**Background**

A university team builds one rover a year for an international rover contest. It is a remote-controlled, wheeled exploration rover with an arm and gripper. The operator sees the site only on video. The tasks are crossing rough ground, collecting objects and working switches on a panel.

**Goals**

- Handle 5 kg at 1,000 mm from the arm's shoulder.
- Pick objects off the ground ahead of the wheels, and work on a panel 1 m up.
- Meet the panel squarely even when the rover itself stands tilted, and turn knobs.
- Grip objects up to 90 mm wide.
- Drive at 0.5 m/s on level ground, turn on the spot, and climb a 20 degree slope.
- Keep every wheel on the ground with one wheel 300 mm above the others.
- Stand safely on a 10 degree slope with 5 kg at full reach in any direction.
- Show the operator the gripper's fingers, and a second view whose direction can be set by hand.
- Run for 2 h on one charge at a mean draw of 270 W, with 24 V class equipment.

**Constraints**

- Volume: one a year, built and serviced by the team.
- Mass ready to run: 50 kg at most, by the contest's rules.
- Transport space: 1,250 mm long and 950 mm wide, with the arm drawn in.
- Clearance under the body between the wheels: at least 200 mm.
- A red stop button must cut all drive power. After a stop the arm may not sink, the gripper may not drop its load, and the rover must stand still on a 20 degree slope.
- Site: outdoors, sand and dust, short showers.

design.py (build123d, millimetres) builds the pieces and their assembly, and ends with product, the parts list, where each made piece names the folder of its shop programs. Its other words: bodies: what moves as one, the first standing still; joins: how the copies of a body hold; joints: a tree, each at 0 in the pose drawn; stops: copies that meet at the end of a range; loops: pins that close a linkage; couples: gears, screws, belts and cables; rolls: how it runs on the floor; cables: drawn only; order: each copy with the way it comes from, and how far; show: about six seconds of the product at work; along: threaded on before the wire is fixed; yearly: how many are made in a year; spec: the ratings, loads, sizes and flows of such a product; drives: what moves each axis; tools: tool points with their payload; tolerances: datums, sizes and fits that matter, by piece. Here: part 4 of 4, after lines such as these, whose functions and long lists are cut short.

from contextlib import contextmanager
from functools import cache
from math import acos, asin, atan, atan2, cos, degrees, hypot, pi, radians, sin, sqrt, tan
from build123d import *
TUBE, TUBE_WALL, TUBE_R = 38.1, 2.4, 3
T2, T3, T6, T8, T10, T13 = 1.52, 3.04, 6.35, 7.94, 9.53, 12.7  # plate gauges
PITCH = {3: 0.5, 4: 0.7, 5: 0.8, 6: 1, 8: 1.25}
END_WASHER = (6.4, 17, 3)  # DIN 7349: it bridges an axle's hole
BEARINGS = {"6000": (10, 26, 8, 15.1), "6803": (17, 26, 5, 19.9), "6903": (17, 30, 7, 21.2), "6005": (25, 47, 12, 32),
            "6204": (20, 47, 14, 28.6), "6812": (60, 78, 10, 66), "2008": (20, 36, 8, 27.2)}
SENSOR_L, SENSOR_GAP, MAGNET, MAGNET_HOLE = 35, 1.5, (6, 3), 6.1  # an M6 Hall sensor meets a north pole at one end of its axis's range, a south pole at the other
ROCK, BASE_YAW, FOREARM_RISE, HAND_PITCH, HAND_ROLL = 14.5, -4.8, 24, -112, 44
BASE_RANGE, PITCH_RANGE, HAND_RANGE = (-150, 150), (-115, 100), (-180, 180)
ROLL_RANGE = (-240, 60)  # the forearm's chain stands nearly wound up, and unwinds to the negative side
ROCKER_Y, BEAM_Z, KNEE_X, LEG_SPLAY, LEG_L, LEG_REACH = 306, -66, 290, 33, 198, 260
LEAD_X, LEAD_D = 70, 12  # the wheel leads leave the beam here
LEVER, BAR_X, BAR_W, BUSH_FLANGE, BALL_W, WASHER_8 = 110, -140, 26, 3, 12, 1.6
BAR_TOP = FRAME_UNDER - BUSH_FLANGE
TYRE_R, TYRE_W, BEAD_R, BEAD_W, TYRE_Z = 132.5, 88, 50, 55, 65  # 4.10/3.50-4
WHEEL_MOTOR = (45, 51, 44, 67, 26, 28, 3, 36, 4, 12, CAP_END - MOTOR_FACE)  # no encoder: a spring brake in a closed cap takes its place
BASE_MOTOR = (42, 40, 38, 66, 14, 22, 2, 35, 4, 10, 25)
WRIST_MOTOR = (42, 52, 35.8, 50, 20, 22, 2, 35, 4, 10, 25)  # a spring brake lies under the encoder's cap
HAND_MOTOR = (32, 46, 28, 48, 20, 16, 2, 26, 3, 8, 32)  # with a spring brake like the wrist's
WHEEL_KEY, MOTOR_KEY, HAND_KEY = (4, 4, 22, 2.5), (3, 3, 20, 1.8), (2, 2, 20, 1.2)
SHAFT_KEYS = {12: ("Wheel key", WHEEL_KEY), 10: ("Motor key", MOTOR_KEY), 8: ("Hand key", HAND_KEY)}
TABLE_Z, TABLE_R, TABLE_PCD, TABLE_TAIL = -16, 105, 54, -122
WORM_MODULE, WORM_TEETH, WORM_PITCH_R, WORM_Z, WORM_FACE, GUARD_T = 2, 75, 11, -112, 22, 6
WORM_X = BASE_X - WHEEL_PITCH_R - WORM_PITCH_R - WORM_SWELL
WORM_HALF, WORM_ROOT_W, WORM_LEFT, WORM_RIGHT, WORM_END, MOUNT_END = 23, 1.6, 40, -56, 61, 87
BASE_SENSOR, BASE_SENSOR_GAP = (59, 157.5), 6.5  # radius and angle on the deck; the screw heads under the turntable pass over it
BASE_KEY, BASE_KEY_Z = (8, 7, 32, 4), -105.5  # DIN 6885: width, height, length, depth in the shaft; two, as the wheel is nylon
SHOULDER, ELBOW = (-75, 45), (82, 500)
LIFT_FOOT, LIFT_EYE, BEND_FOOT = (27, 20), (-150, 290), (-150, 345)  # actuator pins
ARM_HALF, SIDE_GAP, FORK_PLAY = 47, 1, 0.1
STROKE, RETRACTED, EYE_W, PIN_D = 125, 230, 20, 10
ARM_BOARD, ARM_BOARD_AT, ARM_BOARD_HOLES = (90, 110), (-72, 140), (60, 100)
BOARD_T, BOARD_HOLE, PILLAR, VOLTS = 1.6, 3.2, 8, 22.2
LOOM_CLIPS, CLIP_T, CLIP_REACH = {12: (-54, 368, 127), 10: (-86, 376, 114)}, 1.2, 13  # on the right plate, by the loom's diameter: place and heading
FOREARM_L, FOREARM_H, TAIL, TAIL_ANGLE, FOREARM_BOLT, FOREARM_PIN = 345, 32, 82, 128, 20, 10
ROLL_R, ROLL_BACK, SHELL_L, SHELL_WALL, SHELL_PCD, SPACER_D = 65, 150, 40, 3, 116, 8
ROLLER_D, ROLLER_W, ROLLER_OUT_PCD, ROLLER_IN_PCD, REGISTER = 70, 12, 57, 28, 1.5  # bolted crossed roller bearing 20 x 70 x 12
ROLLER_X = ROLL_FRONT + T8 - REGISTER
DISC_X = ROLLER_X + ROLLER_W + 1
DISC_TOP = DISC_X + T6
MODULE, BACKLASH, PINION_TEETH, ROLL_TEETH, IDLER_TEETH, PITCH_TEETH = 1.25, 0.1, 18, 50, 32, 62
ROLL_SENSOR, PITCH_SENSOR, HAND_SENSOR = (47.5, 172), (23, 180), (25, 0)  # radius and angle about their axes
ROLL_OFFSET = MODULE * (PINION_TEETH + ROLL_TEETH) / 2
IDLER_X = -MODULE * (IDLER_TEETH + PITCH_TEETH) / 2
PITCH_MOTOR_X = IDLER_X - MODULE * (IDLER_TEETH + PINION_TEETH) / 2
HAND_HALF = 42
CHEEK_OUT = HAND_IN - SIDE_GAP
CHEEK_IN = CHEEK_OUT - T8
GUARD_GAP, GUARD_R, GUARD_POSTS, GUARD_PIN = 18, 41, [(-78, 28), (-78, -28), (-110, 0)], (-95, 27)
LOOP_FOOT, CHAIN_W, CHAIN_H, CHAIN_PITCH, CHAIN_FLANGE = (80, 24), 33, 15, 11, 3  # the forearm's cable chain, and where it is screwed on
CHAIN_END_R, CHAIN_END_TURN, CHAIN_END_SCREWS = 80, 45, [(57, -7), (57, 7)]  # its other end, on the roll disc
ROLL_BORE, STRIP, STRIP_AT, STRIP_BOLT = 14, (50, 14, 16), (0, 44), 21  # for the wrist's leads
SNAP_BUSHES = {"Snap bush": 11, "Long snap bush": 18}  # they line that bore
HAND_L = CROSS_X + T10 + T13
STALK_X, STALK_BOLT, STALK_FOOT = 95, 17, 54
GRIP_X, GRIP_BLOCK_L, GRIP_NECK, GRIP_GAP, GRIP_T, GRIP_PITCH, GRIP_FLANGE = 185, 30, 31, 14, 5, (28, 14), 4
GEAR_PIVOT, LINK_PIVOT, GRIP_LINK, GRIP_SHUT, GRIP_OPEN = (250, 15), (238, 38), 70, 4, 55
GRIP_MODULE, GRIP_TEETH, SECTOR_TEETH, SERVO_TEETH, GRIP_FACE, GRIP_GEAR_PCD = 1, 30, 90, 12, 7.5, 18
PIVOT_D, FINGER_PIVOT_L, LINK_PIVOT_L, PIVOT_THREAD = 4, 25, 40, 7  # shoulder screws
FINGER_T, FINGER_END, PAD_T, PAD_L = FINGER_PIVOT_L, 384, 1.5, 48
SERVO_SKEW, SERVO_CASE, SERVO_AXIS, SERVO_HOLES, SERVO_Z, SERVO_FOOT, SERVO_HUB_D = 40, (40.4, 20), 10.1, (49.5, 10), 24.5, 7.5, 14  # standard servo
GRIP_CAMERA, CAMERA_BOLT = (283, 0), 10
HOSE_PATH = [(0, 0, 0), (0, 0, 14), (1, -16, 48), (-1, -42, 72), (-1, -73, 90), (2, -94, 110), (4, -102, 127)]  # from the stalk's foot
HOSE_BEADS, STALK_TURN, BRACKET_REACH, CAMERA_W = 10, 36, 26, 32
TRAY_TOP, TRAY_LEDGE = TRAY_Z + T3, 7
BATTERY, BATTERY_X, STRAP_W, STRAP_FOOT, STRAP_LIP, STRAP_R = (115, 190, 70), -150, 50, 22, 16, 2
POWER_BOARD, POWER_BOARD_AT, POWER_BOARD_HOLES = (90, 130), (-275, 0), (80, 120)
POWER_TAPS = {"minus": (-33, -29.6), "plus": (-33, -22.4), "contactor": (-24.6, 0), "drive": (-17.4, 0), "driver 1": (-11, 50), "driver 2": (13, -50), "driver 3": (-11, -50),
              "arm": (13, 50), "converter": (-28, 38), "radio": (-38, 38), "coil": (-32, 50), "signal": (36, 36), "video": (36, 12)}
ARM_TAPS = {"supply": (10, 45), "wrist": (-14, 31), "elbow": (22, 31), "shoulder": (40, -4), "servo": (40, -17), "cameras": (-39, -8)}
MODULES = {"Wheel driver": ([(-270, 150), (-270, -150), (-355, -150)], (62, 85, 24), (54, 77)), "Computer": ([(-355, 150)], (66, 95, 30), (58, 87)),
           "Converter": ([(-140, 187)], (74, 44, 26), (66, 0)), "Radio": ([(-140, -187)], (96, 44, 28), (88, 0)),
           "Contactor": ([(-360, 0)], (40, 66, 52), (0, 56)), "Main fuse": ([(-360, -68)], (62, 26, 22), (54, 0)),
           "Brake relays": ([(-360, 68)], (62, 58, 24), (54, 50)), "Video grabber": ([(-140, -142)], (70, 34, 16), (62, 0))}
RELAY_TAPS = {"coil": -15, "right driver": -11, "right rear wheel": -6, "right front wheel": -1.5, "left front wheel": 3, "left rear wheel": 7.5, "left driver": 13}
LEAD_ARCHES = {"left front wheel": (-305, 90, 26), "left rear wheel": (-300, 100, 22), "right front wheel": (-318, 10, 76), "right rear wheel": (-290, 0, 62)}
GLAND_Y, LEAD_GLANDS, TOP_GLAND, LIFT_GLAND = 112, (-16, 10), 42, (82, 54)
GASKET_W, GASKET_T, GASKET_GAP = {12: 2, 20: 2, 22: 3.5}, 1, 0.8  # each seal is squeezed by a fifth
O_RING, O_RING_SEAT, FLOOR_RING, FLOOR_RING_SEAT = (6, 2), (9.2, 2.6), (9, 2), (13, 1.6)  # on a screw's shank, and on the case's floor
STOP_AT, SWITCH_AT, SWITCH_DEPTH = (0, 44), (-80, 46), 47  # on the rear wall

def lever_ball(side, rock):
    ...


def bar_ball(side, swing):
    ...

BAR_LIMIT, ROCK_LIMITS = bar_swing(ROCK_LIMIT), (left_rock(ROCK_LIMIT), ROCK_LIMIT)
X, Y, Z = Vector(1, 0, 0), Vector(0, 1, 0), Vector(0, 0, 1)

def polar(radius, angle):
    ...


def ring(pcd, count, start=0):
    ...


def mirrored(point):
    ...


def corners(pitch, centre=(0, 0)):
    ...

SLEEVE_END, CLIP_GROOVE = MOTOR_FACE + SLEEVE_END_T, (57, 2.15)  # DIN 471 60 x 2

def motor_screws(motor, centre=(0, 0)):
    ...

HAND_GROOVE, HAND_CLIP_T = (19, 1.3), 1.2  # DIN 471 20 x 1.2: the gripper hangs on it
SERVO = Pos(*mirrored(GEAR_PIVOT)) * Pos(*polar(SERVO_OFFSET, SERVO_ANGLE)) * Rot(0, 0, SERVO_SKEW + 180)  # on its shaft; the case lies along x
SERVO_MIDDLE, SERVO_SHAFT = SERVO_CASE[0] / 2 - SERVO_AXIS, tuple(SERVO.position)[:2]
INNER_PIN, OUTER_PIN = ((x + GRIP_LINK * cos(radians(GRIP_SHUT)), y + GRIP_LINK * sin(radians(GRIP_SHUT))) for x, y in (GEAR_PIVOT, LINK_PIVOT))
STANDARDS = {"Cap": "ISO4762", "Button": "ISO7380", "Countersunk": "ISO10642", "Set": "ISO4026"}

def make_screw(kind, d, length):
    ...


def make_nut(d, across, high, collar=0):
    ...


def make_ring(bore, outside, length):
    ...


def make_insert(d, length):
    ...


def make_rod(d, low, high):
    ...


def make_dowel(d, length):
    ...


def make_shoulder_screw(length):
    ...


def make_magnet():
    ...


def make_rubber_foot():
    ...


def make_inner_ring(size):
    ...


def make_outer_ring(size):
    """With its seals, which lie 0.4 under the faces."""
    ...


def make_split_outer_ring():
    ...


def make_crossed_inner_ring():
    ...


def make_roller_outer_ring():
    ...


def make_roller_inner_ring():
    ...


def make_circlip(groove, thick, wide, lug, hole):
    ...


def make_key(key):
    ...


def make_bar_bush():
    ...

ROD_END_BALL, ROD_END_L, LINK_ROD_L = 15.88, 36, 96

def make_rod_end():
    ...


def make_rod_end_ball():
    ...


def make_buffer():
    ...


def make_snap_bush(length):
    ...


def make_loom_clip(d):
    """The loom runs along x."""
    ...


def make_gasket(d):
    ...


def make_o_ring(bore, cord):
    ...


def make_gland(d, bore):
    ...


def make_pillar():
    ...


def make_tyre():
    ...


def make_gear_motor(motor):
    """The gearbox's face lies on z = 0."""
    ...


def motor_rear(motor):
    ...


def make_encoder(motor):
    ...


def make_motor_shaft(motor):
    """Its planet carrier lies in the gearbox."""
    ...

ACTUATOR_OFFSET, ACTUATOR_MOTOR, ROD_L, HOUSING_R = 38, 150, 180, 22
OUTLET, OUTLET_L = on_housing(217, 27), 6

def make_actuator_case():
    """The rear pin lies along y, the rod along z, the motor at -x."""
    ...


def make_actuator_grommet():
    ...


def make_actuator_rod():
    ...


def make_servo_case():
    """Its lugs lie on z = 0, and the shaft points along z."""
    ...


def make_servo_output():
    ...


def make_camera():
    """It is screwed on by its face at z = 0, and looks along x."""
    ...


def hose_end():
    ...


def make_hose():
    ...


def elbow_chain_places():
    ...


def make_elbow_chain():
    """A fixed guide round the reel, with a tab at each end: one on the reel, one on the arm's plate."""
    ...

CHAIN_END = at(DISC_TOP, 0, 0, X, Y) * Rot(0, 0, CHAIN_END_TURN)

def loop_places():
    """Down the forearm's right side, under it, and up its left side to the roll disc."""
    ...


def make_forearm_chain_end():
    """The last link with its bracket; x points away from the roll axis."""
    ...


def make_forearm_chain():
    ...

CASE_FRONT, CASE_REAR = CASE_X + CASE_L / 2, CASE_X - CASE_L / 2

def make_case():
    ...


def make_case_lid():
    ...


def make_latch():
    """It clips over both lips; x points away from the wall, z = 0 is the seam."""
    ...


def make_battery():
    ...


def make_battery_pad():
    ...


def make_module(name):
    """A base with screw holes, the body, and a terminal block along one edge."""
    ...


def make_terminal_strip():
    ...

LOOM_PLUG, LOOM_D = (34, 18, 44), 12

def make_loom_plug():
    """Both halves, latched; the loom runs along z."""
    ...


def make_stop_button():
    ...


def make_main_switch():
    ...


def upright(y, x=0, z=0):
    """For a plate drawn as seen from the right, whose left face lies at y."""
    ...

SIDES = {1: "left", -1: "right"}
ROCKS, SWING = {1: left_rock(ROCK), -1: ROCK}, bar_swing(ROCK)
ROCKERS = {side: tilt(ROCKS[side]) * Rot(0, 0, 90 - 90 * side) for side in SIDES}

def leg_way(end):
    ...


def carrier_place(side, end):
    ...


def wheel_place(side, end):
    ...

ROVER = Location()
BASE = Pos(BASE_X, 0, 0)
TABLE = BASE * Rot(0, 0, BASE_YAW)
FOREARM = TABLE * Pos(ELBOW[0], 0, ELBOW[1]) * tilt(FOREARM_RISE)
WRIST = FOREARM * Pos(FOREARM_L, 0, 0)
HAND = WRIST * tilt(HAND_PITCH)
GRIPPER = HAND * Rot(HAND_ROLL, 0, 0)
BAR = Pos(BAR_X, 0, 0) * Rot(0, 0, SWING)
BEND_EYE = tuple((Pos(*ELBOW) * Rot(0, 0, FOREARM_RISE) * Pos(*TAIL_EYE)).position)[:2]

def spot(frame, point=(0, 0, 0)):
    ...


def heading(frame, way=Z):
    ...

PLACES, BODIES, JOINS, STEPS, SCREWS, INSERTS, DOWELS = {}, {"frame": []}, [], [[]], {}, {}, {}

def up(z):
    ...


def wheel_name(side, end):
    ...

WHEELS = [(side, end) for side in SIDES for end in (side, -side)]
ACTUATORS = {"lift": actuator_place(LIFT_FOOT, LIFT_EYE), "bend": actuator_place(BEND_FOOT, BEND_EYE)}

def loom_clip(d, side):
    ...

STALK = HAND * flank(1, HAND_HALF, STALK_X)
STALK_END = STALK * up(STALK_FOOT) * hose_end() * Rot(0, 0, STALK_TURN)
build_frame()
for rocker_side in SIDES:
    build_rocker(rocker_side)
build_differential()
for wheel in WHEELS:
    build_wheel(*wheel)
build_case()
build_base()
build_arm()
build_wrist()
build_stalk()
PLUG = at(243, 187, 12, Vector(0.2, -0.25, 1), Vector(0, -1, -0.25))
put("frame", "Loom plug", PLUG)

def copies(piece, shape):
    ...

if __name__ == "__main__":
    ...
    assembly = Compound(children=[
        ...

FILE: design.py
        *copies("Bar bush", make_bar_bush()),  # Bar bush
        *copies("Thick washer M6", make_ring(*END_WASHER)),  # Thick washer M6
        *copies("Washer M8", make_ring(8.4, 16, WASHER_8)),  # Washer M8
        *copies("Link rod", make_rod(8, -LINK_ROD_L, 0)),  # Link rod
        *copies("Thin nut M8", make_nut(8, 13, 4)),  # Thin nut M8
        *copies("Rod end", make_rod_end()),  # Rod end
        *copies("Rod end ball", make_rod_end_ball()),  # Rod end ball
        *copies("Wheel motor", make_gear_motor(WHEEL_MOTOR)),  # Wheel motor
        *copies("Wheel brake", make_encoder(WHEEL_MOTOR)),  # Wheel brake
        *copies("Wheel motor shaft", make_motor_shaft(WHEEL_MOTOR)),  # Wheel motor shaft
        *copies("Bearing 6812 outer ring", make_outer_ring("6812")),  # Bearing 6812 outer ring
        *copies("Bearing 6812 inner ring", make_inner_ring("6812")),  # Bearing 6812 inner ring
        *copies("Tyre", make_tyre()),  # Tyre
        *copies("Circlip", make_circlip(CLIP_GROOVE[0], 2, 4.5, 7, 3)),  # Circlip
        *copies("Wheel key", make_key(WHEEL_KEY)),  # Wheel key
        *copies("Hub washer", make_ring(4.3, 20, 1.5)),  # Hub washer
        *copies("Rubber foot", make_rubber_foot()),  # Rubber foot
        *copies("Case", make_case()),  # Case
        *copies("Floor O-ring", make_o_ring(*FLOOR_RING)),  # Floor O-ring
        *copies("O-ring", make_o_ring(*O_RING)),  # O-ring
        *copies("Gasket 12", make_gasket(12)),  # Gasket 12
        *copies("Gland M12", make_gland(12, 6.5)),  # Gland M12
        *copies("Gland nut M12", make_nut(12, 15, 3)),  # Gland nut M12
        *copies("Gasket 20", make_gasket(20)),  # Gasket 20
        *copies("Gland M20", make_gland(20, 13.5)),  # Gland M20
        *copies("Gland nut M20", make_nut(20, 24, 3)),  # Gland nut M20
        *copies("Buffer", make_buffer()),  # Buffer
        *copies("Wheel driver", make_module("Wheel driver")),  # Wheel driver
        *copies("Computer", make_module("Computer")),  # Computer
        *copies("Converter", make_module("Converter")),  # Converter
        *copies("Radio", make_module("Radio")),  # Radio
        *copies("Contactor", make_module("Contactor")),  # Contactor
        *copies("Main fuse", make_module("Main fuse")),  # Main fuse
        *copies("Brake relays", make_module("Brake relays")),  # Brake relays
        *copies("Video grabber", make_module("Video grabber")),  # Video grabber
        *copies("Pillar", make_pillar()),  # Pillar
        *copies("Gasket 22", make_gasket(22)),  # Gasket 22
        *copies("Stop button", make_stop_button()),  # Stop button
        *copies("Panel nut", make_nut(22, 27, 6)),  # Panel nut
        *copies("Main switch", make_main_switch()),  # Main switch
        *copies("Battery", make_battery()),  # Battery
        *copies("Battery pad", make_battery_pad()),  # Battery pad
        *copies("Case lid", make_case_lid()),  # Case lid
        *copies("Latch", make_latch()),  # Latch
        *copies("Hall sensor", make_rod(6, 0, SENSOR_L)),  # Hall sensor
        *copies("Thin nut M6", make_nut(6, 10, 3)),  # Thin nut M6
        *copies("Lock nut M6", make_nut(6, 10, 5.2, 7)),  # Lock nut M6
        *copies("Bearing 6005 outer ring", make_outer_ring("6005")),  # Bearing 6005 outer ring
        *copies("Bearing 6005 inner ring", make_inner_ring("6005")),  # Bearing 6005 inner ring
        *copies("Base key", make_key(BASE_KEY)),  # Base key
        *copies("Insert M5x10", make_insert(5, 10)),  # Insert M5x10
        *copies("Base motor", make_gear_motor(BASE_MOTOR)),  # Base motor
        *copies("Base encoder", make_encoder(BASE_MOTOR)),  # Base encoder
        *copies("Base motor shaft", make_motor_shaft(BASE_MOTOR)),  # Base motor shaft
        *copies("Motor key", make_key(MOTOR_KEY)),  # Motor key
        *copies("Bearing 6000 outer ring", make_outer_ring("6000")),  # Bearing 6000 outer ring
        *copies("Bearing 6000 inner ring", make_inner_ring("6000")),  # Bearing 6000 inner ring
        *copies("Magnet", make_magnet()),  # Magnet
        *copies("Bearing 6903 outer ring", make_outer_ring("6903")),  # Bearing 6903 outer ring
        *copies("Bearing 6903 inner ring", make_inner_ring("6903")),  # Bearing 6903 inner ring
        *copies("Actuator case", make_actuator_case()),  # Actuator case
        *copies("Actuator grommet", make_actuator_grommet()),  # Actuator grommet
        *copies("Actuator rod", make_actuator_rod()),  # Actuator rod
        *copies("Dowel pin 10x80", make_rod(PIN_D, 0, 80)),  # Dowel pin 10x80
        *copies("Dowel pin 10x100", make_rod(PIN_D, 0, 100)),  # Dowel pin 10x100
        *copies("Bearing 6803 outer ring", make_outer_ring("6803")),  # Bearing 6803 outer ring
        *copies("Bearing 6803 inner ring", make_inner_ring("6803")),  # Bearing 6803 inner ring
        *copies("Snap bush", make_snap_bush(SNAP_BUSHES["Snap bush"])),  # Snap bush
        *copies("Long snap bush", make_snap_bush(SNAP_BUSHES["Long snap bush"])),  # Long snap bush
        *copies("Terminal strip", make_terminal_strip()),  # Terminal strip
        *copies("Wrist motor", make_gear_motor(WRIST_MOTOR)),  # Wrist motor
        *copies("Wrist encoder", make_encoder(WRIST_MOTOR)),  # Wrist encoder
        *copies("Wrist motor shaft", make_motor_shaft(WRIST_MOTOR)),  # Wrist motor shaft
        *copies("Drum spacer", make_ring(4.3, SPACER_D, SHELL_L)),  # Drum spacer
        *copies("Roll bearing outer ring", make_roller_outer_ring()),  # Roll bearing outer ring
        *copies("Roll bearing inner ring", make_roller_inner_ring()),  # Roll bearing inner ring
        *copies("Elbow chain", make_elbow_chain()),  # Elbow chain
        *copies("Loom clip 12", make_loom_clip(12)),  # Loom clip 12
        *copies("Loom clip 10", make_loom_clip(10)),  # Loom clip 10
        *copies("Forearm chain", make_forearm_chain()),  # Forearm chain
        *copies("Forearm chain end", make_forearm_chain_end()),  # Forearm chain end
        *copies("Insert M4x8", make_insert(4, 8)),  # Insert M4x8
        *copies("Insert M3x6", make_insert(3, 6)),  # Insert M3x6
        *copies("Servo", make_servo_case()),  # Servo
        *copies("Servo output", make_servo_output()),  # Servo output
        *copies("Camera", make_camera()),  # Camera
        *copies("Lock nut M3", make_nut(3, 5.5, 2.4, 4)),  # Lock nut M3
        *copies("Shoulder screw 4x40", make_shoulder_screw(LINK_PIVOT_L)),  # Shoulder screw 4x40
        *copies("Shoulder screw 4x25", make_shoulder_screw(FINGER_PIVOT_L)),  # Shoulder screw 4x25
        *copies("Bearing 2008 outer ring", make_split_outer_ring()),  # Bearing 2008 outer ring
        *copies("Bearing 2008 inner ring", make_crossed_inner_ring()),  # Bearing 2008 inner ring
        *copies("Hand circlip", make_circlip(HAND_GROOVE[0], HAND_CLIP_T, 2.3, 4, 2)),  # Hand circlip
        *copies("Hand motor", make_gear_motor(HAND_MOTOR)),  # Hand motor
        *copies("Hand encoder", make_encoder(HAND_MOTOR)),  # Hand encoder
        *copies("Hand motor shaft", make_motor_shaft(HAND_MOTOR)),  # Hand motor shaft
        *copies("Hand key", make_key(HAND_KEY)),  # Hand key
        *copies("Guard post", make_ring(4.3, SPACER_D, GUARD_GAP)),  # Guard post
        *copies("Insert M8x12", make_insert(8, 12)),  # Insert M8x12
        *copies("Hose", make_hose()),  # Hose
        *copies("Loom plug", make_loom_plug()),  # Loom plug
        *copies("Dowel 4x12", make_dowel(4, 12)),  # Dowel 4x12
        *copies("Dowel 4x16", make_dowel(4, 16)),  # Dowel 4x16
        *copies("Dowel 4x20", make_dowel(4, 20)),  # Dowel 4x20
        *copies("Dowel 6x32", make_dowel(6, 32)),  # Dowel 6x32
        *copies("Dowel 6x35", make_dowel(6, 35)),  # Dowel 6x35
        *copies("Dowel 6x55", make_dowel(6, 55)),  # Dowel 6x55
        *copies("Button screw M3x8", make_screw("Button", 3, 8)),  # Button screw M3x8
        *copies("Button screw M3x10", make_screw("Button", 3, 10)),  # Button screw M3x10
        *copies("Button screw M4x8", make_screw("Button", 4, 8)),  # Button screw M4x8
        *copies("Button screw M4x12", make_screw("Button", 4, 12)),  # Button screw M4x12
        *copies("Button screw M4x16", make_screw("Button", 4, 16)),  # Button screw M4x16
        *copies("Button screw M4x20", make_screw("Button", 4, 20)),  # Button screw M4x20
        *copies("Button screw M6x16", make_screw("Button", 6, 16)),  # Button screw M6x16
        *copies("Button screw M6x55", make_screw("Button", 6, 55)),  # Button screw M6x55
        *copies("Button screw M8x20", make_screw("Button", 8, 20)),  # Button screw M8x20
        *copies("Cap screw M3x6", make_screw("Cap", 3, 6)),  # Cap screw M3x6
        *copies("Cap screw M3x10", make_screw("Cap", 3, 10)),  # Cap screw M3x10
        *copies("Cap screw M3x12", make_screw("Cap", 3, 12)),  # Cap screw M3x12
        *copies("Cap screw M3x14", make_screw("Cap", 3, 14)),  # Cap screw M3x14
        *copies("Cap screw M3x20", make_screw("Cap", 3, 20)),  # Cap screw M3x20
        *copies("Cap screw M3x45", make_screw("Cap", 3, 45)),  # Cap screw M3x45
        *copies("Cap screw M4x8", make_screw("Cap", 4, 8)),  # Cap screw M4x8
        *copies("Cap screw M4x10", make_screw("Cap", 4, 10)),  # Cap screw M4x10
        *copies("Cap screw M4x12", make_screw("Cap", 4, 12)),  # Cap screw M4x12
        *copies("Cap screw M4x16", make_screw("Cap", 4, 16)),  # Cap screw M4x16
        *copies("Cap screw M4x20", make_screw("Cap", 4, 20)),  # Cap screw M4x20
        *copies("Cap screw M4x25", make_screw("Cap", 4, 25)),  # Cap screw M4x25
        *copies("Cap screw M4x30", make_screw("Cap", 4, 30)),  # Cap screw M4x30
        *copies("Cap screw M4x55", make_screw("Cap", 4, 55)),  # Cap screw M4x55
        *copies("Cap screw M5x14", make_screw("Cap", 5, 14)),  # Cap screw M5x14
        *copies("Cap screw M5x16", make_screw("Cap", 5, 16)),  # Cap screw M5x16
        *copies("Cap screw M5x20", make_screw("Cap", 5, 20)),  # Cap screw M5x20
        *copies("Cap screw M5x50", make_screw("Cap", 5, 50)),  # Cap screw M5x50
        *copies("Cap screw M6x55", make_screw("Cap", 6, 55)),  # Cap screw M6x55
        *copies("Cap screw M6x65", make_screw("Cap", 6, 65)),  # Cap screw M6x65
        *copies("Cap screw M8x20", make_screw("Cap", 8, 20)),  # Cap screw M8x20
        *copies("Cap screw M8x25", make_screw("Cap", 8, 25)),  # Cap screw M8x25
        *copies("Cap screw M8x55", make_screw("Cap", 8, 55)),  # Cap screw M8x55
        *copies("Countersunk screw M3x12", make_screw("Countersunk", 3, 12)),  # Countersunk screw M3x12
        *copies("Countersunk screw M4x10", make_screw("Countersunk", 4, 10)),  # Countersunk screw M4x10
        *copies("Countersunk screw M4x20", make_screw("Countersunk", 4, 20)),  # Countersunk screw M4x20
        *copies("Countersunk screw M8x20", make_screw("Countersunk", 8, 20)),  # Countersunk screw M8x20
        *copies("Set screw M3x5", make_screw("Set", 3, 5)),  # Set screw M3x5
        *copies("Set screw M4x4", make_screw("Set", 4, 4)),  # Set screw M4x4
        *copies("Set screw M6x8", make_screw("Set", 6, 8)),  # Set screw M6x8
    ])


# ---- Pieces
ALUMINIUM, STRONG, BLUE = "aluminium 6061-T6", "aluminium 7075-T6", "#1b3566 paint"
GREY, BLACK, BEIGE, GREEN = "#8d9096 plastic", "black plastic", "#cdb183 plastic", "#46522b plastic"
MADE = {
    (ALUMINIUM, BLUE): ["Side rail", "End rail", "Worm rail", "Bar rail", "Deck rail", "Rocker beam", "Leg A", "Leg B", "Small sleeve", "Medium sleeve", "Large sleeve", "Pivot sleeve"],
    ("mild steel S235", "zinc steel"): ["Nut bar"],
    (ALUMINIUM, "aluminium"): ["Axle block", "Outer apex plate", "Inner apex plate", "Differential bar", "Wheel carrier", "Motor tube", "Deck", "Base housing",
                               "Turntable", "Shoulder lug", "Actuator lug", "Upper arm plate", "Arm standoff", "Joint spacer", "Short collar", "Long collar",
                               "Left forearm plate", "Right forearm plate", "Drum back", "Drum front", "Roll disc", "Left cheek", "Right cheek", "Gear guard",
                               "Hand plate", "Hand motor plate", "Hand bearing plate", "Tray", "Apex drum", "Rim spacer", "Base spacer", "Case spacer", "Pilot ring", "Magnet arm"],
    (STRONG, "polished aluminium"): ["Hub cap"],
    (ALUMINIUM, "black paint"): ["Rim", "Rim flange", "Wrist spacer"],
    (STRONG, "aluminium"): ["Rocker axle"],
    ("aluminium 5052-H32", "aluminium"): ["Battery strap"],
    ("stainless steel 303", "stainless steel"): ["Joint axle", "Wrist axle", "Hand spindle", "Coupling"],
    ("steel C45", "blackened steel"): ["Base spindle", "Worm"],
    ("alloy steel 42CrMo4", "blackened steel"): ["Bar pin", "Left link gear", "Right link gear", "Sector gear"],
    ("case-hardening steel 16MnCr5", "blackened steel"): ["Roll pinion", "Pitch pinion", "Idler", "Roll gear", "Pitch gear"],
    ("phosphor bronze", "bronze"): ["Idler pin"],
    ("PA6", BEIGE): ["Worm wheel", "Wheel guard"],
    ("PA12", BEIGE): ["Worm block", "Worm motor mount"],
    ("PA12", GREY): ["Drum shell", "Chain reel", "Gripper block", "Gripper front", "Gripper back", "Inner link", "Outer link", "Finger"],
    ("PA12", BLACK): ["Dust ring", "Stalk foot", "Camera bracket"],
    ("rubber NBR", "#d9d6cc rubber"): ["Finger pad"],
    ("FR4", "black"): ["Arm board"],
    ("FR4", "green"): ["Power board"],
}


def thread(d, start, end, male=False, pitch=None):
    return {"male": male, "d": d, "pitch": pitch or PITCH[d], "from": list(start), "to": list(end)}


def holes(d, points, top, bottom):
    return [thread(d, (x, y, top), (x, y, bottom)) for x, y in points]


def bought(name, finish, material=None, grams=None, threads=None, **more):
    return {key: value for key, value in dict(bought=name, finish=finish, material=material, grams=grams, threads=threads, **more).items() if value}


def motor_pieces(piece, name, motor, grams, finish="zinc steel", cap_grams=15, cap="encoder"):
    face = holes(motor[8], motor_screws(motor), 0, -2 * motor[8] - 1)
    end = holes(4, [(0, 0)], motor[-1], motor[-1] - 12) if motor == WHEEL_MOTOR else None
    return {f"{piece} motor": bought(name, finish, "steel", grams, face), f"{piece} motor shaft": bought(name, "steel", "steel C45", None, end),
            f"{piece} {cap}": bought(name, BLACK, "ABS", cap_grams)}


ACTUATOR = f"electric linear actuator 24 V, 4 A, 2000 N, 8 mm/s, stroke {STROKE}, with end switches and potentiometer"
ROLLERS, ROD_END = "sealed cross roller ring with mounting holes, bore 20, outside 70, width 12, 8 kN", "rod end with M8 inside thread and a ball of 8 bore, 10 kN"
SERVO_NAME = "brushless multi-turn bus servo 40 x 20 x 37, 9 to 32 V, 45 rpm, 2 N m rated, 4.9 at stall, with a hardened pinion of 12 teeth, module 1"
BEARING_NAMES = {"6812": "sealed thin section bearing 60 x 78 x 10, radial, C3, 11.4 kN", "2008": "sealed crossed roller bearing 20 x 36 x 8, split outer ring, 3.1 kN"}
BARREL_THREAD = [thread(22, (0, 0, 0), (0, 0, -SWITCH_DEPTH), True, 1.5)]
PIECES = {
    **{piece: {"folder": piece.lower().replace(" ", "_"), "material": material, "finish": finish} for (material, finish), pieces in MADE.items() for piece in pieces},
    **{piece: bought(f"{STANDARDS[kind]} M{d}x{length}", "stainless steel" if kind == "Button" and d != 3 else "blackened steel") for piece, (kind, d, length) in SCREWS.items()},
    **{piece: bought(f"INSERT M{d}x{length}", "brass") for piece, (d, length) in INSERTS.items()},
    **{f"Bearing {size} {part} ring": bought(BEARING_NAMES.get(size, f"BEARING {size}-2RS"), finish, "bearing steel 100Cr6")
       for size in BEARINGS for part, finish in (("outer", "blackened steel"), ("inner", "steel"))},
    **{piece: bought(f"ISO2338 {d}x{length}", "steel") for piece, (d, length) in DOWELS.items()},
    **{f"Shoulder screw {PIVOT_D}x{length}": bought(f"shoulder screw {PIVOT_D} x {length}, M3, 12.9", "blackened steel", "alloy steel 12.9", None,
                                                    [thread(3, (0, 0, -length), (0, 0, -length - PIVOT_THREAD), True)]) for length in (FINGER_PIVOT_L, LINK_PIVOT_L)},
    **motor_pieces("Wheel", "planetary gear motor 45 mm, 24 V, 40 rpm, 12 N m, 4 A, spring brake holding 15 N m at the shaft, in a closed cap, keyed shaft", WHEEL_MOTOR, 880,
                   cap_grams=150, cap="brake"),
    **motor_pieces("Base", "planetary gear motor 42 mm, 24 V, 200 rpm, 2.4 N m, 3.6 A, encoder, keyed shaft", BASE_MOTOR, 560),
    **motor_pieces("Wrist", "planetary gear motor 42 mm, 24 V, 15 rpm, 12 N m, 1.7 A, spring brake, encoder, keyed shaft", WRIST_MOTOR, 560, "black paint", 70),
    **motor_pieces("Hand", "planetary gear motor 32 mm, 24 V, 10 rpm, 4.5 N m, 0.8 A, spring brake, encoder, keyed shaft", HAND_MOTOR, 270, cap_grams=50),
    "Actuator case": bought(ACTUATOR, "#b4b7bb paint", "aluminium and zinc", 790),
    "Actuator rod": bought(ACTUATOR, "chrome", "stainless steel", 230),
    "Actuator grommet": bought(ACTUATOR, "black rubber", "rubber EPDM"),
    "Roll bearing outer ring": bought(ROLLERS, "steel", "bearing steel 100Cr6", 205),
    "Roll bearing inner ring": bought(ROLLERS, "steel", "bearing steel 100Cr6", 85, holes(3, ring(ROLLER_IN_PCD, 6), ROLLER_W, 0)),
    "Servo": bought(SERVO_NAME, "#2b2e35 plastic", "aluminium", 80),
    "Servo output": bought(SERVO_NAME, "blackened steel", "alloy steel 42CrMo4"),
    "Rod end": bought(ROD_END, "zinc steel", "steel", 33, holes(8, [(0, 0)], -ROD_END_L, 16 - ROD_END_L)),
    "Rod end ball": bought(ROD_END, "chrome", "bearing steel 100Cr6", 10),
    "Tyre": bought("foam-filled tyre 4.10/3.50-4, 265 x 88, 135 kg", "black rubber", "rubber NR", 1150),
    "Link rod": bought(f"ROD M8x{LINK_ROD_L}", "zinc steel"),
    "Thin nut M8": bought("ISO4035 M8", "zinc steel"),
    "Lock nut M6": bought("ISO7040 M6", "zinc steel"),
    "Lock nut M3": bought("ISO10511 M3", "zinc steel"),
    "Washer M8": bought("ISO7089 M8", "zinc steel"),
    "Large washer M8": bought("large washer ISO7093 M8, 24 x 2", "stainless steel", "stainless steel 304"),
    "Thick washer M6": bought("thick washer DIN 7349 M6, 17 x 3", "stainless steel", "stainless steel 304"),
    "Hub washer": bought("mudguard washer 4.3 x 20 x 1.5", "stainless steel", "stainless steel 304"),
    "Drum spacer": bought("aluminium spacer 4.3 x 8 x 40", "aluminium", ALUMINIUM),
    "Rubber foot": bought("FOOT 20x7", "black rubber"),
    "Magnet": bought("MAGNET 6x3", "nickel"),
    "Hall sensor": bought("ratiometric Hall sensor in a threaded barrel M6 x 35, 3 to 5 V", "stainless steel", "stainless steel 303", 6, [thread(6, (0, 0, 0), (0, 0, SENSOR_L), True)]),
    "Thin nut M6": bought("ISO4035 M6", "stainless steel"),
    "Loom plug": bought("latching in-line plug and socket, 12 ways, 10 A", "white plastic", "PA6", 22),
    "Guard post": bought("aluminium spacer 4.3 x 8 x 18", "aluminium", ALUMINIUM),
    **{f"Dowel pin 10x{length}": bought(f"hardened dowel pin 10 m6 x {length}, ISO 8734 A", "steel", "bearing steel 100Cr6") for length in (80, 100)},
    "Thrust ring": bought("support ring 20 x 28 x 2, hardened, DIN 988", "steel", "spring steel"),
    "Circlip": bought("shaft circlip DIN 471 60 x 2, groove 57 x 2.15", "blackened steel", "spring steel", flexible=True),
    "Hand circlip": bought("shaft circlip DIN 471 20 x 1.2, groove 19 x 1.3", "blackened steel", "spring steel", flexible=True),
    **{piece: bought("parallel key DIN 6885 A {} x {} x {}".format(*key), "steel", "steel C45") for piece, key in SHAFT_KEYS.values()},
    "Base key": bought("parallel key DIN 6885 A 8 x 7 x 32", "steel", "steel C45"),
    "Bar bush": bought("flanged sintered bush 16 x 22 x 16, flange 28 x 3", "bronze", "sintered bronze"),
    "Buffer": bought("rubber buffer 20 x 20 M6, tapped hole", "black rubber", "rubber NR", 14, holes(6, [(0, 0)], 0, 8)),
    "Grommet": bought("rubber grommet for a hole of 12", "black rubber", "rubber EPDM"),
    "Gland M12": bought("cable gland M12 x 1.5", BLACK, "PA6", None, [thread(12, (0, 0, 0), (0, 0, -8), True, 1.5)]),
    "Gland M20": bought("cable gland M20 x 1.5", BLACK, "PA6", None, [thread(20, (0, 0, 0), (0, 0, -8), True, 1.5)]),
    **{f"Gland nut M{d}": bought(f"lock nut M{d} x 1.5 of a cable gland", "brass", "brass C360", None, [thread(d, (0, 0, 0), (0, 0, 3), pitch=1.5)]) for d in (12, 20)},
    **{f"Loom clip {d}": bought(f"nylon P-clip for a cable of {d}", "white plastic", "PA6") for d in LOOM_CLIPS},
    **{f"Gasket {d}": bought(f"flat rubber gasket {d} x {d + 2 * wide:.0f} x {GASKET_T}", "black rubber", "rubber EPDM") for d, wide in GASKET_W.items()},
    "O-ring": bought("O-ring 6 x 2", "black rubber", "rubber NBR"),
    "Floor O-ring": bought("O-ring 9 x 2", "black rubber", "rubber NBR"),
    "Battery pad": bought("self-adhesive foam strip 46 x 170 x 3", "black rubber", "foam"),
    "Pillar": bought("hexagon standoff M3 x 8, male and female", "brass", "brass C360", None, [thread(3, (0, 0, 0), (0, 0, -5), True), *holes(3, [(0, 0)], PILLAR, PILLAR - 6)]),
    "Camera": bought("video camera 5 V 1 W, wide angle", "#1d1f26 plastic", "ABS", 25, holes(3, corners((0, 2 * CAMERA_BOLT)), 0, 6)),
    "Hose": bought("ball-segment hose 1/4 inch with M8 ends", "#e0341f plastic", "acetal (POM)", 28,
                   [thread(8, (0, 0, 0), (0, 0, -10), True), thread(8, hose_end().position, (hose_end() * up(16)).position, True)]),
    "Elbow chain": bought("cable chain 11 x 11 with end brackets", BLACK, "PA6-GF30"),
    **{piece: bought("twisting cable chain 11 x 26 with end brackets", BLACK, "PA6-GF30") for piece in ("Forearm chain", "Forearm chain end")},
    "Case": bought("equipment case 472 x 366, shell", GREEN, "PP"),
    "Case lid": bought("lid of the equipment case", GREEN, "PP"),
    "Latch": bought("latch clip of the equipment case", "#262c1a plastic", "PA6"),
    "Battery": bought("lithium-ion battery pack 6S10P 22.2 V 30 Ah 666 Wh, 60 A, with protection board and thermistor", "#2a56a8 plastic", "cells in PVC sleeve", 3220),
    "Wheel driver": bought("dual motor driver 24 V, 2 x 15 A, with encoder and sensor inputs and heat sink", "black paint", "aluminium", 110),
    "Computer": bought("single-board computer 5 V 8 W with inertial unit and CAN, in an aluminium case", "aluminium", "aluminium", 150),
    "Converter": bought("dc converter 24 V to 5 V 10 A, potted", "aluminium", "aluminium", 110),
    "Radio": bought("radio link 2.4 GHz 24 V 6 W with built-in aerial", "white plastic", "ABS", 120),
    "Contactor": bought("dc contactor 24 V coil, 80 A, with coil diode", BLACK, "PBT-GF30", 190),
    "Brake relays": bought("relay module, 4 changeover contacts 30 A, 24 V coils with diodes", BLACK, "PBT-GF30", 95),
    "Video grabber": bought("USB video grabber 5 V 1 W, two isolated composite inputs of 75 ohm", BLACK, "ABS", 35),
    "Main fuse": bought("bolt-down fuse 60 A 32 V in its holder", BLACK, "PA6-GF30", 45),
    "Stop button": bought("emergency stop button 22 mm, 40 mm head, twist release, 2 NC", "red plastic", "PA6", 55, BARREL_THREAD),
    "Main switch": bought("battery switch 22 mm, 32 V 100 A", BLACK, "PA6", 80, BARREL_THREAD),
    "Panel nut": bought("panel nut M22 x 1.5", BLACK, "PA6", None, [thread(22, (0, 0, 0), (0, 0, 6), pitch=1.5)]),
    **{piece: bought(f"nylon cable bush for a hole of 14, {length} long", BLACK, "PA6") for piece, length in SNAP_BUSHES.items()},
    "Terminal strip": bought("plug-in terminal strip 2 x 13 ways, 6 A", BLACK, "PA6", 18),
}


# ---- Motion
def hinge(name, on, moves, frame, point=(0, 0, 0), axis=-Y, **more):
    return {"name": name, "type": "hinge", "on": on, "moves": moves, "at": spot(frame, point), "axis": heading(frame, axis), **more}


def upright_point(point):
    return (point[0], 0, point[1])

JOINTS = [
    hinge("right rocker", "frame", "right rocker", ROVER, range=[limit - ROCK for limit in ROCK_LIMITS], holds_by="load"),
    hinge("left rocker", "frame", "left rocker", ROVER),
    hinge("bar", "frame", "bar", BAR, (0, 0, BAR_TOP), Z),
    *[{"name": f"{name} link", "type": "ball", "on": f"{name} rocker", "moves": f"{name} link", "at": spot(ROVER, lever_ball(side, ROCKS[side])),
       "axis": heading(ROVER, lever_ball(side, ROCKS[side]) - bar_ball(side, SWING))} for side, name in SIDES.items()],
    *[hinge(wheel_name(side, end), f"{SIDES[side]} rocker", wheel_name(side, end), wheel_place(side, end), (0, 0, TYRE_Z), Z * side) for side, end in WHEELS],
    hinge("base", "frame", "turntable", BASE, axis=Z, range=[limit - BASE_YAW for limit in BASE_RANGE]),
    hinge("worm", "frame", "worm", ROVER, (WORM_X, 0, WORM_Z), Y),
    hinge("shoulder", "turntable", "upper arm", TABLE, upright_point(SHOULDER), range=[-56, 34]),
    hinge("lift swing", "turntable", "lift case", TABLE, upright_point(LIFT_FOOT)),
    hinge("elbow", "upper arm", "forearm", FOREARM, range=[-55, 13]),  # the controller's limit: further down, a hanging hand strikes the lift actuator
    hinge("bend swing", "upper arm", "bend case", TABLE, upright_point(BEND_FOOT)),
    *[{"name": f"{name} stroke", "type": "slide", "on": f"{name} case", "moves": f"{name} rod", "at": spot(place), "axis": heading(place)} for name, (place, _) in ACTUATORS.items()],
    hinge("forearm roll", "forearm", "wrist", FOREARM, (ROLLER_X, 0, 0), X, range=list(ROLL_RANGE)),
    hinge("roll pinion", "forearm", "roll pinion", FOREARM, (ROLL_BACK, 0, -ROLL_OFFSET), X),
    hinge("wrist pitch", "wrist", "hand", WRIST, range=[limit - HAND_PITCH for limit in PITCH_RANGE]),
    hinge("idler", "wrist", "idler", WRIST, (IDLER_X, HAND_HALF, 0)),
    hinge("pitch pinion", "wrist", "pitch pinion", WRIST, (PITCH_MOTOR_X, HAND_HALF, 0)),
    hinge("hand roll", "hand", "gripper", HAND, (HAND_L, 0, 0), X, range=[limit - HAND_ROLL for limit in HAND_RANGE]),
    hinge("grip", "gripper", "left inner link", GRIPPER, (*GEAR_PIVOT, 0), Z, range=[0, GRIP_OPEN - GRIP_SHUT]),
    hinge("grip pinion", "gripper", "grip pinion", GRIPPER, (*SERVO_SHAFT, 0), Z),
    hinge("right inner link", "gripper", "right inner link", GRIPPER, (*mirrored(GEAR_PIVOT), 0), Z),
    *[hinge(f"{name} outer link", "gripper", f"{name} outer link", GRIPPER, (LINK_PIVOT[0], side * LINK_PIVOT[1], 0), Z) for side, name in SIDES.items()],
    *[hinge(f"{name} finger", f"{name} inner link", f"{name} finger", GRIPPER, (INNER_PIN[0], side * INNER_PIN[1], 0), Z) for side, name in SIDES.items()],
]
LOOPS = [
    *[{"between": [f"{name} link", "bar"], "type": "ball", "at": spot(ROVER, bar_ball(side, SWING)), "axis": heading(ROVER)} for side, name in SIDES.items()],
    {"between": ["lift rod", "upper arm"], "at": spot(TABLE, upright_point(LIFT_EYE)), "axis": heading(TABLE, Y)},
    {"between": ["bend rod", "forearm"], "at": spot(TABLE, upright_point(BEND_EYE)), "axis": heading(TABLE, Y)},
    *[{"between": [f"{name} outer link", f"{name} finger"], "at": spot(GRIPPER, (OUTER_PIN[0], side * OUTER_PIN[1], 0)), "axis": heading(GRIPPER)} for side, name in SIDES.items()],
]
COUPLES = [
    {"follows": "worm", "drive": "base", "ratio": WORM_TEETH, "between": ["Worm-1", "Worm wheel-1"]},
    {"follows": "roll pinion", "drive": "forearm roll", "ratio": -ROLL_TEETH / PINION_TEETH, "between": ["Roll pinion-1", "Roll gear-1"]},
    {"follows": "idler", "drive": "wrist pitch", "ratio": -PITCH_TEETH / IDLER_TEETH, "between": ["Idler-1", "Pitch gear-1"]},
    {"follows": "pitch pinion", "drive": "idler", "ratio": -IDLER_TEETH / PINION_TEETH, "between": ["Pitch pinion-1", "Idler-1"]},
    {"follows": "right inner link", "drive": "grip", "ratio": -1, "between": ["Right link gear-1", "Left link gear-1"]},
    {"follows": "grip pinion", "drive": "right inner link", "ratio": -SECTOR_TEETH / SERVO_TEETH, "between": ["Servo output-1", "Sector gear-1"]},
]
# The worm is rated as if it had run dry, when it passes 29% of its motor's work (greased 42%); a spur mesh passes 97%.
# The drivers limit the wheel motors to 30 N m, the base motor to 2.8, the wrist motors to 13 and the hand motor to 6; the servo limits itself to 2.8.
# With 5 kg in hand the shoulder needs 105 N m at most, the elbow 51, each wrist axis 20, the base 33 on a slope of 20 degrees, and a wheel 17 to turn on the spot.
# With that load at full reach over a corner a wheel lifts on a slope of about 13 degrees, so the inertial unit allows 10; on 20 the controller first draws the arm in.
# At the servo's rated torque each finger presses with 104 N, which holds twice the payload at a friction of 0.5.
# The actuators' levers change with the angle, the shoulder's from 105 mm where its load is greatest to 32 where it is least,
# the elbow's from 82 to 63; each is rated as it stands
DRIVES = [
    *[{"joint": wheel_name(*wheel), "by": [f"Wheel motor-{k}", f"Wheel motor shaft-{k}"], "rated": 12, "peak": 30, "speed": 240, "brake": True} for k, wheel in enumerate(WHEELS, 1)],
    {"joint": "base", "by": ["Base motor-1", "Base motor shaft-1"], "rated": 52, "peak": 60, "speed": 16},
    {"joint": "shoulder", "by": ["Actuator case-1", "Actuator rod-1"], "rated": 140, "peak": 140, "speed": 6.4},
    {"joint": "elbow", "by": ["Actuator case-2", "Actuator rod-2"], "rated": 160, "peak": 160, "speed": 5.7},
    {"joint": "forearm roll", "by": ["Wrist motor-1", "Wrist motor shaft-1"], "rated": 32, "peak": 35, "speed": 32, "brake": True},
    {"joint": "wrist pitch", "by": ["Wrist motor-2", "Wrist motor shaft-2"], "rated": 38, "peak": 42, "speed": 26, "brake": True},
    {"joint": "hand roll", "by": ["Hand motor-1", "Hand motor shaft-1"], "rated": 4.5, "peak": 6, "speed": 60, "brake": True},
    {"joint": "grip", "by": ["Servo-1", "Servo output-1"], "rated": 14.5, "peak": 20, "speed": 36},
]

# ---- Cables
NECK_LOOP_R = 27
LOOM_BOW, LOOM_BOW_R = (-42, 55, 402), 46  # the white loom's slack, on the upper arm's left plate
WHITE, DARK, RED, PURPLE, BROWN = "white plastic", "black rubber", "red rubber", "#5b3f8f plastic", "#6b3a22 plastic"


def run(body, frame, *points):
    """Points (x, y, z) of a cable, or (x, y, z, way) where it must head one way."""
    return [(body, Vector(spot(frame, point[:3])), Vector(heading(frame, point[3])) if point[3:] else None) for point in points]


def inside(*points):
    return run("frame", ROVER, *points)


def cable(d, finish, *runs):
    points = sum(runs, [])
    chords = [(b[1] - a[1]).normalized() for a, b in zip(points, points[1:])]
    ways = [(a + b).normalized() for a, b in zip(chords[:1] + chords, chords + chords[-1:])]
    return {"d": d, "finish": finish, "through": [[body, list(point), list(way or free)] for (body, point, way), free in zip(points, ways)]}


def terminal(name, offset, way, k=0):
    """On top of a module's terminal block; way is 1 where the cable leaves it, -1 where it arrives."""
    spots, (length, _, height), pitch = MODULES[name]
    return (spots[k][0] + length / 2 - (15 if pitch[0] else 5), spots[k][1] + offset, TRAY_TOP + height, Z * way)


def power_tap(name, way):
    return (POWER_BOARD_AT[0] + POWER_TAPS[name][0], POWER_BOARD_AT[1] + POWER_TAPS[name][1], TRAY_TOP + PILLAR + BOARD_T, Z * way)


def arm_tap(name, way, lane=0):
    return run("upper arm", TABLE * upright(-ARM_HALF - PILLAR - BOARD_T, *ARM_BOARD_AT), (ARM_TAPS[name][0] + lane, ARM_TAPS[name][1], 0, Z * way))


def switch_tap(place, offset, way):
    return (CASE_REAR - GASKET_GAP + SWITCH_DEPTH, place[0] + offset, place[1], X * way)


def jumper(d, finish, start, end, height):
    """A lead that arches from one terminal in the case to another."""
    return cable(d, finish, inside(start, ((start[0] + end[0]) / 2, (start[1] + end[1]) / 2, height, Vector(end[0] - start[0], end[1] - start[1], 0)), end))


def gland(y, z):
    return [(CASE_FRONT - 10, y, z, X), (CASE_FRONT + 22, y, z, X)]


def wheel_lead(side, end):
    """From its brake relay out of the case, under the side rail, into the beam and down inside the leg."""
    front, rocker, name = side * end > 0, f"{SIDES[side]} rocker", wheel_name(side, end)
    z, lane, tube = LEAD_GLANDS[front], 1.2 if front else -1.2, BEAM_Z + 10
    leg = Vector(end * KNEE_X, ROCKER_Y, BEAM_Z)
    return cable(4.5, DARK,
                 inside(terminal("Brake relays", RELAY_TAPS[name], 1), LEAD_ARCHES[name], (-215, side * (122 if front else 130), 30 if front else 18), (-130, side * GLAND_Y, z + 4),
                        *gland(side * GLAND_Y, z), (-19 + 2 * lane, side * (GLAND_Y - 4 * lane), -45, -Z), (10, side * 130, -103 + 2 * lane), (62 + 3 * lane, side * (ROCKER_Y - 90), -122)),
                 run(rocker, ROCKERS[side], (side * (LEAD_X + 2 * lane), ROCKER_Y, BEAM_Z - TUBE / 2 - 2, Z), (side * LEAD_X + end * 24, ROCKER_Y, tube, X * end),
                     (end * (KNEE_X - 45), ROCKER_Y, tube, X * end), (*(leg + leg_way(end) * 45), leg_way(end)), (*(leg + leg_way(end) * LEG_L), leg_way(end))),
                 run(rocker, carrier_place(side, end), (WHEEL_MOTOR[2] / 2, 0, -TUBE / 2, -X)))  # it plugs into the side of the brake's cap


def strip_tap(y, z, way):
    return run("forearm", FOREARM, (ROLL_BACK - STRIP[2], y, STRIP_AT[1] + z, -X * way))


def through_drum(y, z):
    """From the terminal strip through the hollow roll axis."""
    return strip_tap(3 * y, -4, 1) + run("forearm", FOREARM, (112, 2 * y, 20 + z, -Z), (ROLL_BACK - 12, y, z, X), (ROLL_BACK + T8, y, z, X)) + run("wrist", FOREARM, (DISC_TOP - 4, y, z - 1, X))


def clipped(d, side, way):
    return run("upper arm", loom_clip(d, side), (0, 0, d / 2 + CLIP_T + 0.1, way))


def neck_loop(x, start, end):
    """A loose turn round the hand's spindle, which opens or closes as the gripper rolls."""
    turns = [(x + 8 * k / 6, radians(start + (end - start) * k / 6)) for k in range(7)]
    points = [(along_x, NECK_LOOP_R * cos(a), NECK_LOOP_R * sin(a), Vector(0.05, -sin(a), cos(a))) for along_x, a in turns]
    return run("hand", HAND, *points[:4]) + run("gripper", HAND, *points[4:])


def camera_lead(lane):
    """From the arm board up the right plate, round the elbow and through the forearm's chain."""
    return (arm_tap("cameras", 1, lane)
            + run("upper arm", TABLE, (-104 + lane, -86, 175), (-60 + lane, -86, 290), (-20 + lane, -64, 392), (-52, -66, 428 + lane), (-96 + lane, -78, 451), (-50, -84, 486 - lane))
            + run("forearm", FOREARM, (25, -76, 48 + lane), (70 + lane, -64, 42), *[(*(place * Pos(0, lane)).position, Plane(place).x_dir) for place in loop_places()[:-1]])
            + run("wrist", FOREARM * CHAIN_END, *[(CHAIN_END_R, -lane, z, Z) for z in (0, CHAIN_PITCH)]))


def coil(centre, radius, turns):
    """Slack, tied in loops about y."""
    return [(centre[0] + radius * cos(pi * k / 2), centre[1] - 1.5 * k, centre[2] + radius * sin(pi * k / 2), Vector(-sin(pi * k / 2), -0.05, cos(pi * k / 2))) for k in range(4 * turns + 1)]


def loom_bow():
    """With it 570 mm of loom lie between plug and clip, which stand 556 apart at most: with the base a quarter turn left and the arm leant right back."""
    return [(*(Vector(LOOM_BOW) + Vector(cos(a), 0, sin(a)) * LOOM_BOW_R), Vector(-sin(a), 0, cos(a))) for a in map(radians, range(0, 151, 50))]


# Rails: the pack (22.2 V, 60 A) feeds the main fuse (60 A) and the main switch. Behind them, on the power board, lie
# - the logic rail (22.2 V, fuse 7.5 A): the radio, the 5 V 10 A converter for the computer, the stop button with the coils of the contactor, the brake relays and the wheels' spring brakes (0.2 A each),
#   and the arm's logic branch (3 A);
# - the contactor, which the stop button opens, and behind it the drive rail (22.2 V, 45 A) with a fuse for each branch.
# Wheel drivers 1 and 2 (2 x 15 A each): the left and the right wheel motors (4 A, 10 A peak), through the brake relays and two leads through each rocker.
# These leads also hold the cores of the wheels' spring brakes, which lie across the relays' coils.
# One pole of each motor lies on its relay's common contact: pulled in, the relay joins it to the driver; dropped, it leaves the driver first and then meets the other pole.
# Wheel driver 3: the base motor (3.6 A) with its encoder and Hall sensor, and the shoulder actuator (4 A), by a lead each. The computer's leads feed the drivers' logic.
# The white loom takes the arm's drive branch (10 A), its logic branch, CAN and two screened video lines to the arm board. From the drive branch that board feeds
# the elbow actuator (4 A, bridge 35 A; black lead, with its potentiometer) and, by the second loom and the terminal strip, both wrist motors (1.7 A, limited to 1.85),
# the hand motor (0.8 A, limited to 1.05) and the brakes of all three (0.2 A each, on one pair of cores). Each of these three motors' leads also holds the cores of its encoder and, but for the forearm roll's, its Hall sensor.
# From the logic branch it feeds the servo (1.5 A; red lead, through the elbow's chain), and by its regulators (5 V 3 A, 3.3 V) its processor, the encoders, the sensors,
# the shoulder's potentiometer (a red and a purple lead) and both cameras (black leads, through the forearm's chain). The grabber passes their video to the computer.
# On a stop, worm and lead screws lock themselves, the brakes of wrist, hand and wheels close, and the relays short the wheel motors;
# the gripper keeps its hold, and video and counts run on. After switching on, base, rolls and pitch each run to either end magnet, whose pole tells which end it is.
BATTERY_REAR, BASE_ENCODER_Y, WRIST_ENCODER = BATTERY_X - BATTERY[0] / 2, MOUNT_END - motor_rear(BASE_MOTOR) - 7, motor_rear(WRIST_MOTOR) + 10
CABLES = [
    cable(6, RED, inside((BATTERY_REAR, -76, 24, -X), (-290, -76, 30), terminal("Main fuse", -5, -1))),
    cable(6, DARK, inside((BATTERY_REAR, -40, 24, -X), power_tap("minus", -1))),
    cable(6, RED, inside(terminal("Main fuse", 5, 1), (-334, -70, 26, Z), switch_tap(SWITCH_AT, 5, -1))),
    cable(6, RED, inside(switch_tap(SWITCH_AT, -5, 1), (-305, -72, 56), power_tap("plus", -1))),
    jumper(6, RED, power_tap("contactor", 1), terminal("Contactor", -12, -1), 45),
    jumper(6, RED, terminal("Contactor", 14, 1), power_tap("drive", -1), 52),
    cable(2, RED, inside(power_tap("coil", 1), (-320, 30, 40), switch_tap(STOP_AT, 5, -1))),
    cable(2, RED, inside(switch_tap(STOP_AT, -4, 1), terminal("Contactor", 3, -1))),
    jumper(2, DARK, terminal("Contactor", -3, 1), power_tap("coil", -1), 62),
    *[jumper(6, DARK, power_tap(f"driver {k + 1}", 1), terminal("Wheel driver", 4, -1, k), 45) for k in range(3)],
    jumper(4, DARK, power_tap("converter", 1), terminal("Converter", -12, -1), 78),
    jumper(4, DARK, power_tap("radio", 1), terminal("Radio", 12, -1), 78),
    jumper(4, RED, terminal("Converter", 10, 1), terminal("Computer", 28, -1), 60),
    jumper(4, WHITE, terminal("Computer", -30, 1), terminal("Radio", -10, -1), 104),
    jumper(3, WHITE, terminal("Computer", -18, 1), power_tap("signal", -1), 50),
    *[jumper(3, WHITE, terminal("Computer", 16 - 10 * k, 1), terminal("Wheel driver", 22 if k == 0 else -4, -1, k), (30, 88, 96)[k]) for k in range(3)],
    jumper(5.5, DARK, terminal("Wheel driver", -6, 1, 0), terminal("Brake relays", RELAY_TAPS["left driver"], -1), 34),
    jumper(5.5, DARK, terminal("Wheel driver", -14, 1, 1), terminal("Brake relays", RELAY_TAPS["right driver"], -1), 76),
    jumper(2, RED, terminal("Contactor", 7, 1), terminal("Brake relays", RELAY_TAPS["coil"], -1), 34),
    cable(3, DARK, inside(power_tap("video", 1), (-232, -30, 48, -Y), (-215, -112, 56), (-150, -142, 30, X), terminal("Video grabber", 4, -1))),
    jumper(4, DARK, terminal("Video grabber", -8, 1), terminal("Computer", -24, -1), 112),
    *[wheel_lead(*wheel) for wheel in WHEELS],
    cable(5, DARK, inside(terminal("Wheel driver", -22, 1, 2), (-270, -165, 62), (-140, -118, 46), *gland(-GLAND_Y, TOP_GLAND), (15, -90, 28), (48, -30, -40), (58, 60, -104),
                          (60, 140, -138), (WORM_X - 30, 190, WORM_Z - 42), (WORM_X, BASE_ENCODER_Y, WORM_Z - BASE_MOTOR[2] / 2, Z))),
    cable(2.5, DARK, run("frame", BASE, (*polar(*BASE_SENSOR), TABLE_Z - BASE_SENSOR_GAP - SENSOR_L, -Z), (-54, 54, -95, Y), (-56, 100, -95, Y), (-54, 180, -106)),
          inside((WORM_X + BASE_MOTOR[2] / 2, BASE_ENCODER_Y, WORM_Z, -X))),
    cable(5, DARK, inside(terminal("Wheel driver", 22, 1, 2), (-290, -90, 84), (-170, 55, 66), *gland(*LIFT_GLAND), (50, 125, 0), (150, 152, -40), (232, 146, -26)),
          run("turntable", TABLE, *coil((68, 108, 16), 17, 2), (72, 68, 66)), run("lift case", ACTUATORS["lift"][0] * OUTLET, (0, 0, OUTLET_L, -Z), (0, 0, 0, -Z))),
    cable(LOOM_D, WHITE, inside(power_tap("arm", 1), (-215, 72, 56), (-130, 108, 50), *gland(GLAND_Y, TOP_GLAND), (40, 150, 32), (120, 188, -35), (190, 192, -62)),
          run("frame", PLUG, (0, 0, -LOOM_PLUG[2] / 2, Z))),
    cable(LOOM_D, WHITE, run("frame", PLUG, (0, 0, LOOM_PLUG[2] / 2, Z)),
          run("upper arm", TABLE, (28, 118, 164), (2, 76, 285), *loom_bow()), clipped(12, 1, -X),
          run("upper arm", TABLE, (-154, 57, 380), (-186, 22, 404), (-166, -44, 424), (-104, -68, 420)), clipped(12, -1, -X),
          run("upper arm", TABLE, (-40, -80, 295), (-54, -104, 232)), arm_tap("supply", -1)),
    cable(10, WHITE, arm_tap("wrist", 1), run("upper arm", TABLE, (-88, -96, 232), (-72, -66, 305)), clipped(10, -1, X),
          run("upper arm", TABLE, (-122, -44, 428), (-134, 0, 442), (-112, 50, 440), (-62, 70, 444), (-22, 108, 470), (-5, 149, 520), (1, 157, 610)),
          run("forearm", TABLE, (20, 102, 680), (62, 38, 668), (112, 6, 610)), strip_tap(4, 2, -1)),
    cable(4, DARK, arm_tap("elbow", 1), run("upper arm", TABLE, (-30, -76, 215), (-10, -62, 290), (20, -42, 346)),
          run("bend case", ACTUATORS["bend"][0], (-104, 2, 88), (-90, -28, 44)), run("bend case", ACTUATORS["bend"][0] * OUTLET, (0, 0, OUTLET_L, -Z), (0, 0, 0, -Z))),
    *[cable(2.5, finish, arm_tap("shoulder", 1, lane), run("upper arm", TABLE, (-34 + lane, -82, 180), (-40 + lane, -68, 290), (-22 + lane, -60, 350), (12, -48 + lane, 332), (29 + lane, -25, 258)),
            run("lift case", ACTUATORS["lift"][0], (-70, lane, 172), (-ACTUATOR_OFFSET, lane, ACTUATOR_MOTOR, -Z))) for lane, finish in ((1.5, RED), (-1.5, PURPLE))],
    cable(3, RED, arm_tap("servo", 1), run("upper arm", TABLE, (-14, -74, 150), (4, -30, 215), (6, 46, 270), (14, 86, 315), (6, 70, 385), (20, 57, 440)),
          run("upper arm", TABLE * upright(ARM_HALF, *ELBOW), *[(*place.position, -Plane(place).x_dir) for place in elbow_chain_places()[::-2]]),
          run("forearm", FOREARM, (58, 60, 62), (52, 66, 112), (30, 44, 128), (48, 22, 84), (100, 16, 52)), strip_tap(14, 4, -1)),  # a free loop follows the elbow
    cable(3.5, DARK, strip_tap(14, -4, 1), run("forearm", FOREARM, (100, 20, 36), (52, 10, 6), (ROLL_BACK + WRIST_ENCODER, 0, WRIST_MOTOR[2] / 2 - ROLL_OFFSET, -Z))),
    cable(2.5, DARK, run("forearm", FOREARM, *[(x, *polar(*ROLL_SENSOR), -X) for x in (DISC_X - SENSOR_GAP - SENSOR_L, ROLL_BACK - 4)], (124, -45, 22), (116, -32, 40)), strip_tap(-14, -4, -1)),
    cable(2.5, DARK, run("wrist", WRIST, (-PITCH_SENSOR[0], SENSOR_L - CHEEK_OUT, 0, Y), (-42, 12, 6, -X), (-56, -12, 26), (-64, -36, 41, -Y), (-78, -72, 38),
                         (PITCH_MOTOR_X, CHEEK_IN + WRIST_ENCODER, WRIST_MOTOR[2] / 2, -Z))),
    cable(2.5, DARK, run("hand", HAND, (HAND_L - SENSOR_L, *polar(*HAND_SENSOR), -X), (60, 23, 2, -X), (38, 14, 0, -Y))),
    cable(4, DARK, strip_tap(-14, 4, 1), run("forearm", FOREARM, (112, -34, 62), (112, -78, 40), (136, -112, 2), (184, -132, -10)),
          run("wrist", FOREARM, (236, -128, 2), (FOREARM_L + PITCH_MOTOR_X, CHEEK_IN + motor_rear(WRIST_MOTOR), 6, Y))),
    cable(3, DARK, through_drum(-2.4, 1.5), run("wrist", FOREARM, (232, -4, 12), (256, -8, 34), (335, -6, 46)), run("hand", HAND, (-8, -4, 44), (28, 0, 36), (38, 0, 14, -Z))),
    *[cable(2, finish, through_drum(1 + lane, 2), run("wrist", FOREARM, (232, 3 + lane, 12), (256, 7 + lane, 32), (335, 7 + lane, 38)),
            run("hand", HAND, (0, 11 + lane, 34), (70, 21 + lane, 24), (128, 24 + lane, 44), (162 + lane, 14, 42)), neck_loop(170 + lane, 110, 480),
            run("gripper", GRIPPER, (196 + lane, -14, 32), (250, -16, 43 + lane), (286, 0, 45 + lane), (294, 34, 46 + lane)),
            run("gripper", GRIPPER * SERVO, (-SERVO_AXIS, 0, 46 + lane, X))) for lane, finish in ((2, RED), (0, BROWN))],
    cable(3, DARK, camera_lead(2), run("wrist", FOREARM, (280, 62, 60), (345, 62, 58)), run("hand", HAND, (10, 66, 56), (70, 72, 22)),
          run("hand", STALK * up(STALK_FOOT), *[(x - 12, y, z) for x, y, z in HOSE_PATH[2:-1]]), run("hand", STALK_END, (2, 28, -20), (BRACKET_REACH, CAMERA_W / 2, -14, -Y))),
    cable(3, DARK, camera_lead(-2), run("wrist", FOREARM, (280, 72, 44), (330, 78, 10)), run("hand", HAND, (100, 60, -62), (152, 28, -52), (172, -20, -44)),
          run("gripper", HAND, (176, -44, 10), (178, 0, 47), (180, 48, 4)), run("gripper", GRIPPER, (215, 8, -56)),
          run("gripper", GRIPPER, (GRIP_CAMERA[0] - 12, 0, -GRIP_GAP - GRIP_T - 12, X))),  # its bow beside the wrist's axle pays out as the hand pitches up
]
product = {
    "name": "Four-wheel rocker rover with a six-axis arm",
    "yearly": 1,
    "pieces": PIECES,
    "bodies": BODIES,
    "joins": JOINS,
    "joints": JOINTS,
    "loops": LOOPS,
    "couples": COUPLES,
    "drives": DRIVES,
    "stops": [{"joint": "right rocker", "at": limit - ROCK, "between": ["Differential bar-1", buffer]} for limit, buffer in zip(ROCK_LIMITS, ("Buffer-2", "Buffer-1"))],
    "tools": [{"on": "Gripper block-1", "at": spot(GRIPPER, (FINGER_END - PAD_L / 2, 0, 0)), "payload_kg": 5}],
    "rolls": {"along": [0, -1, 0], "wheels": [[wheel_name(*wheel), f"Tyre-{k}"] for k, wheel in enumerate(WHEELS, 1) if wheel != (-1, -1)]},
    "cables": CABLES,
    "order": STEPS[0],
    # Screwed together, reamed for their dowels as one, and kept as pairs
    "tolerances": {"together": [["Sector gear", "Right link gear"], ["Actuator lug", "Turntable"], ["Shoulder lug", "Turntable"]]},
    "show": [
        {"move": {"base": 30, "shoulder": -45, "elbow": -45, "wrist pitch": 75, "hand roll": -HAND_ROLL, "grip": GRIP_OPEN - GRIP_SHUT}, "seconds": 2},
        {"move": {"grip": 15}, "seconds": 0.6},
        {"move": {"base": -50, "shoulder": 5, "elbow": -10, "wrist pitch": 110, "forearm roll": -70, "hand roll": 60}, "seconds": 2},
        {"move": {"base": 0, "shoulder": 0, "elbow": 0, "wrist pitch": 0, "forearm roll": 0, "hand roll": 0, "grip": 0, "roll": 400, "right front wheel": 175}, "seconds": 2},
    ],
    "spec": {"grams": 48900, "volts": 24, "watts": 270, "run_hours": 2},
}
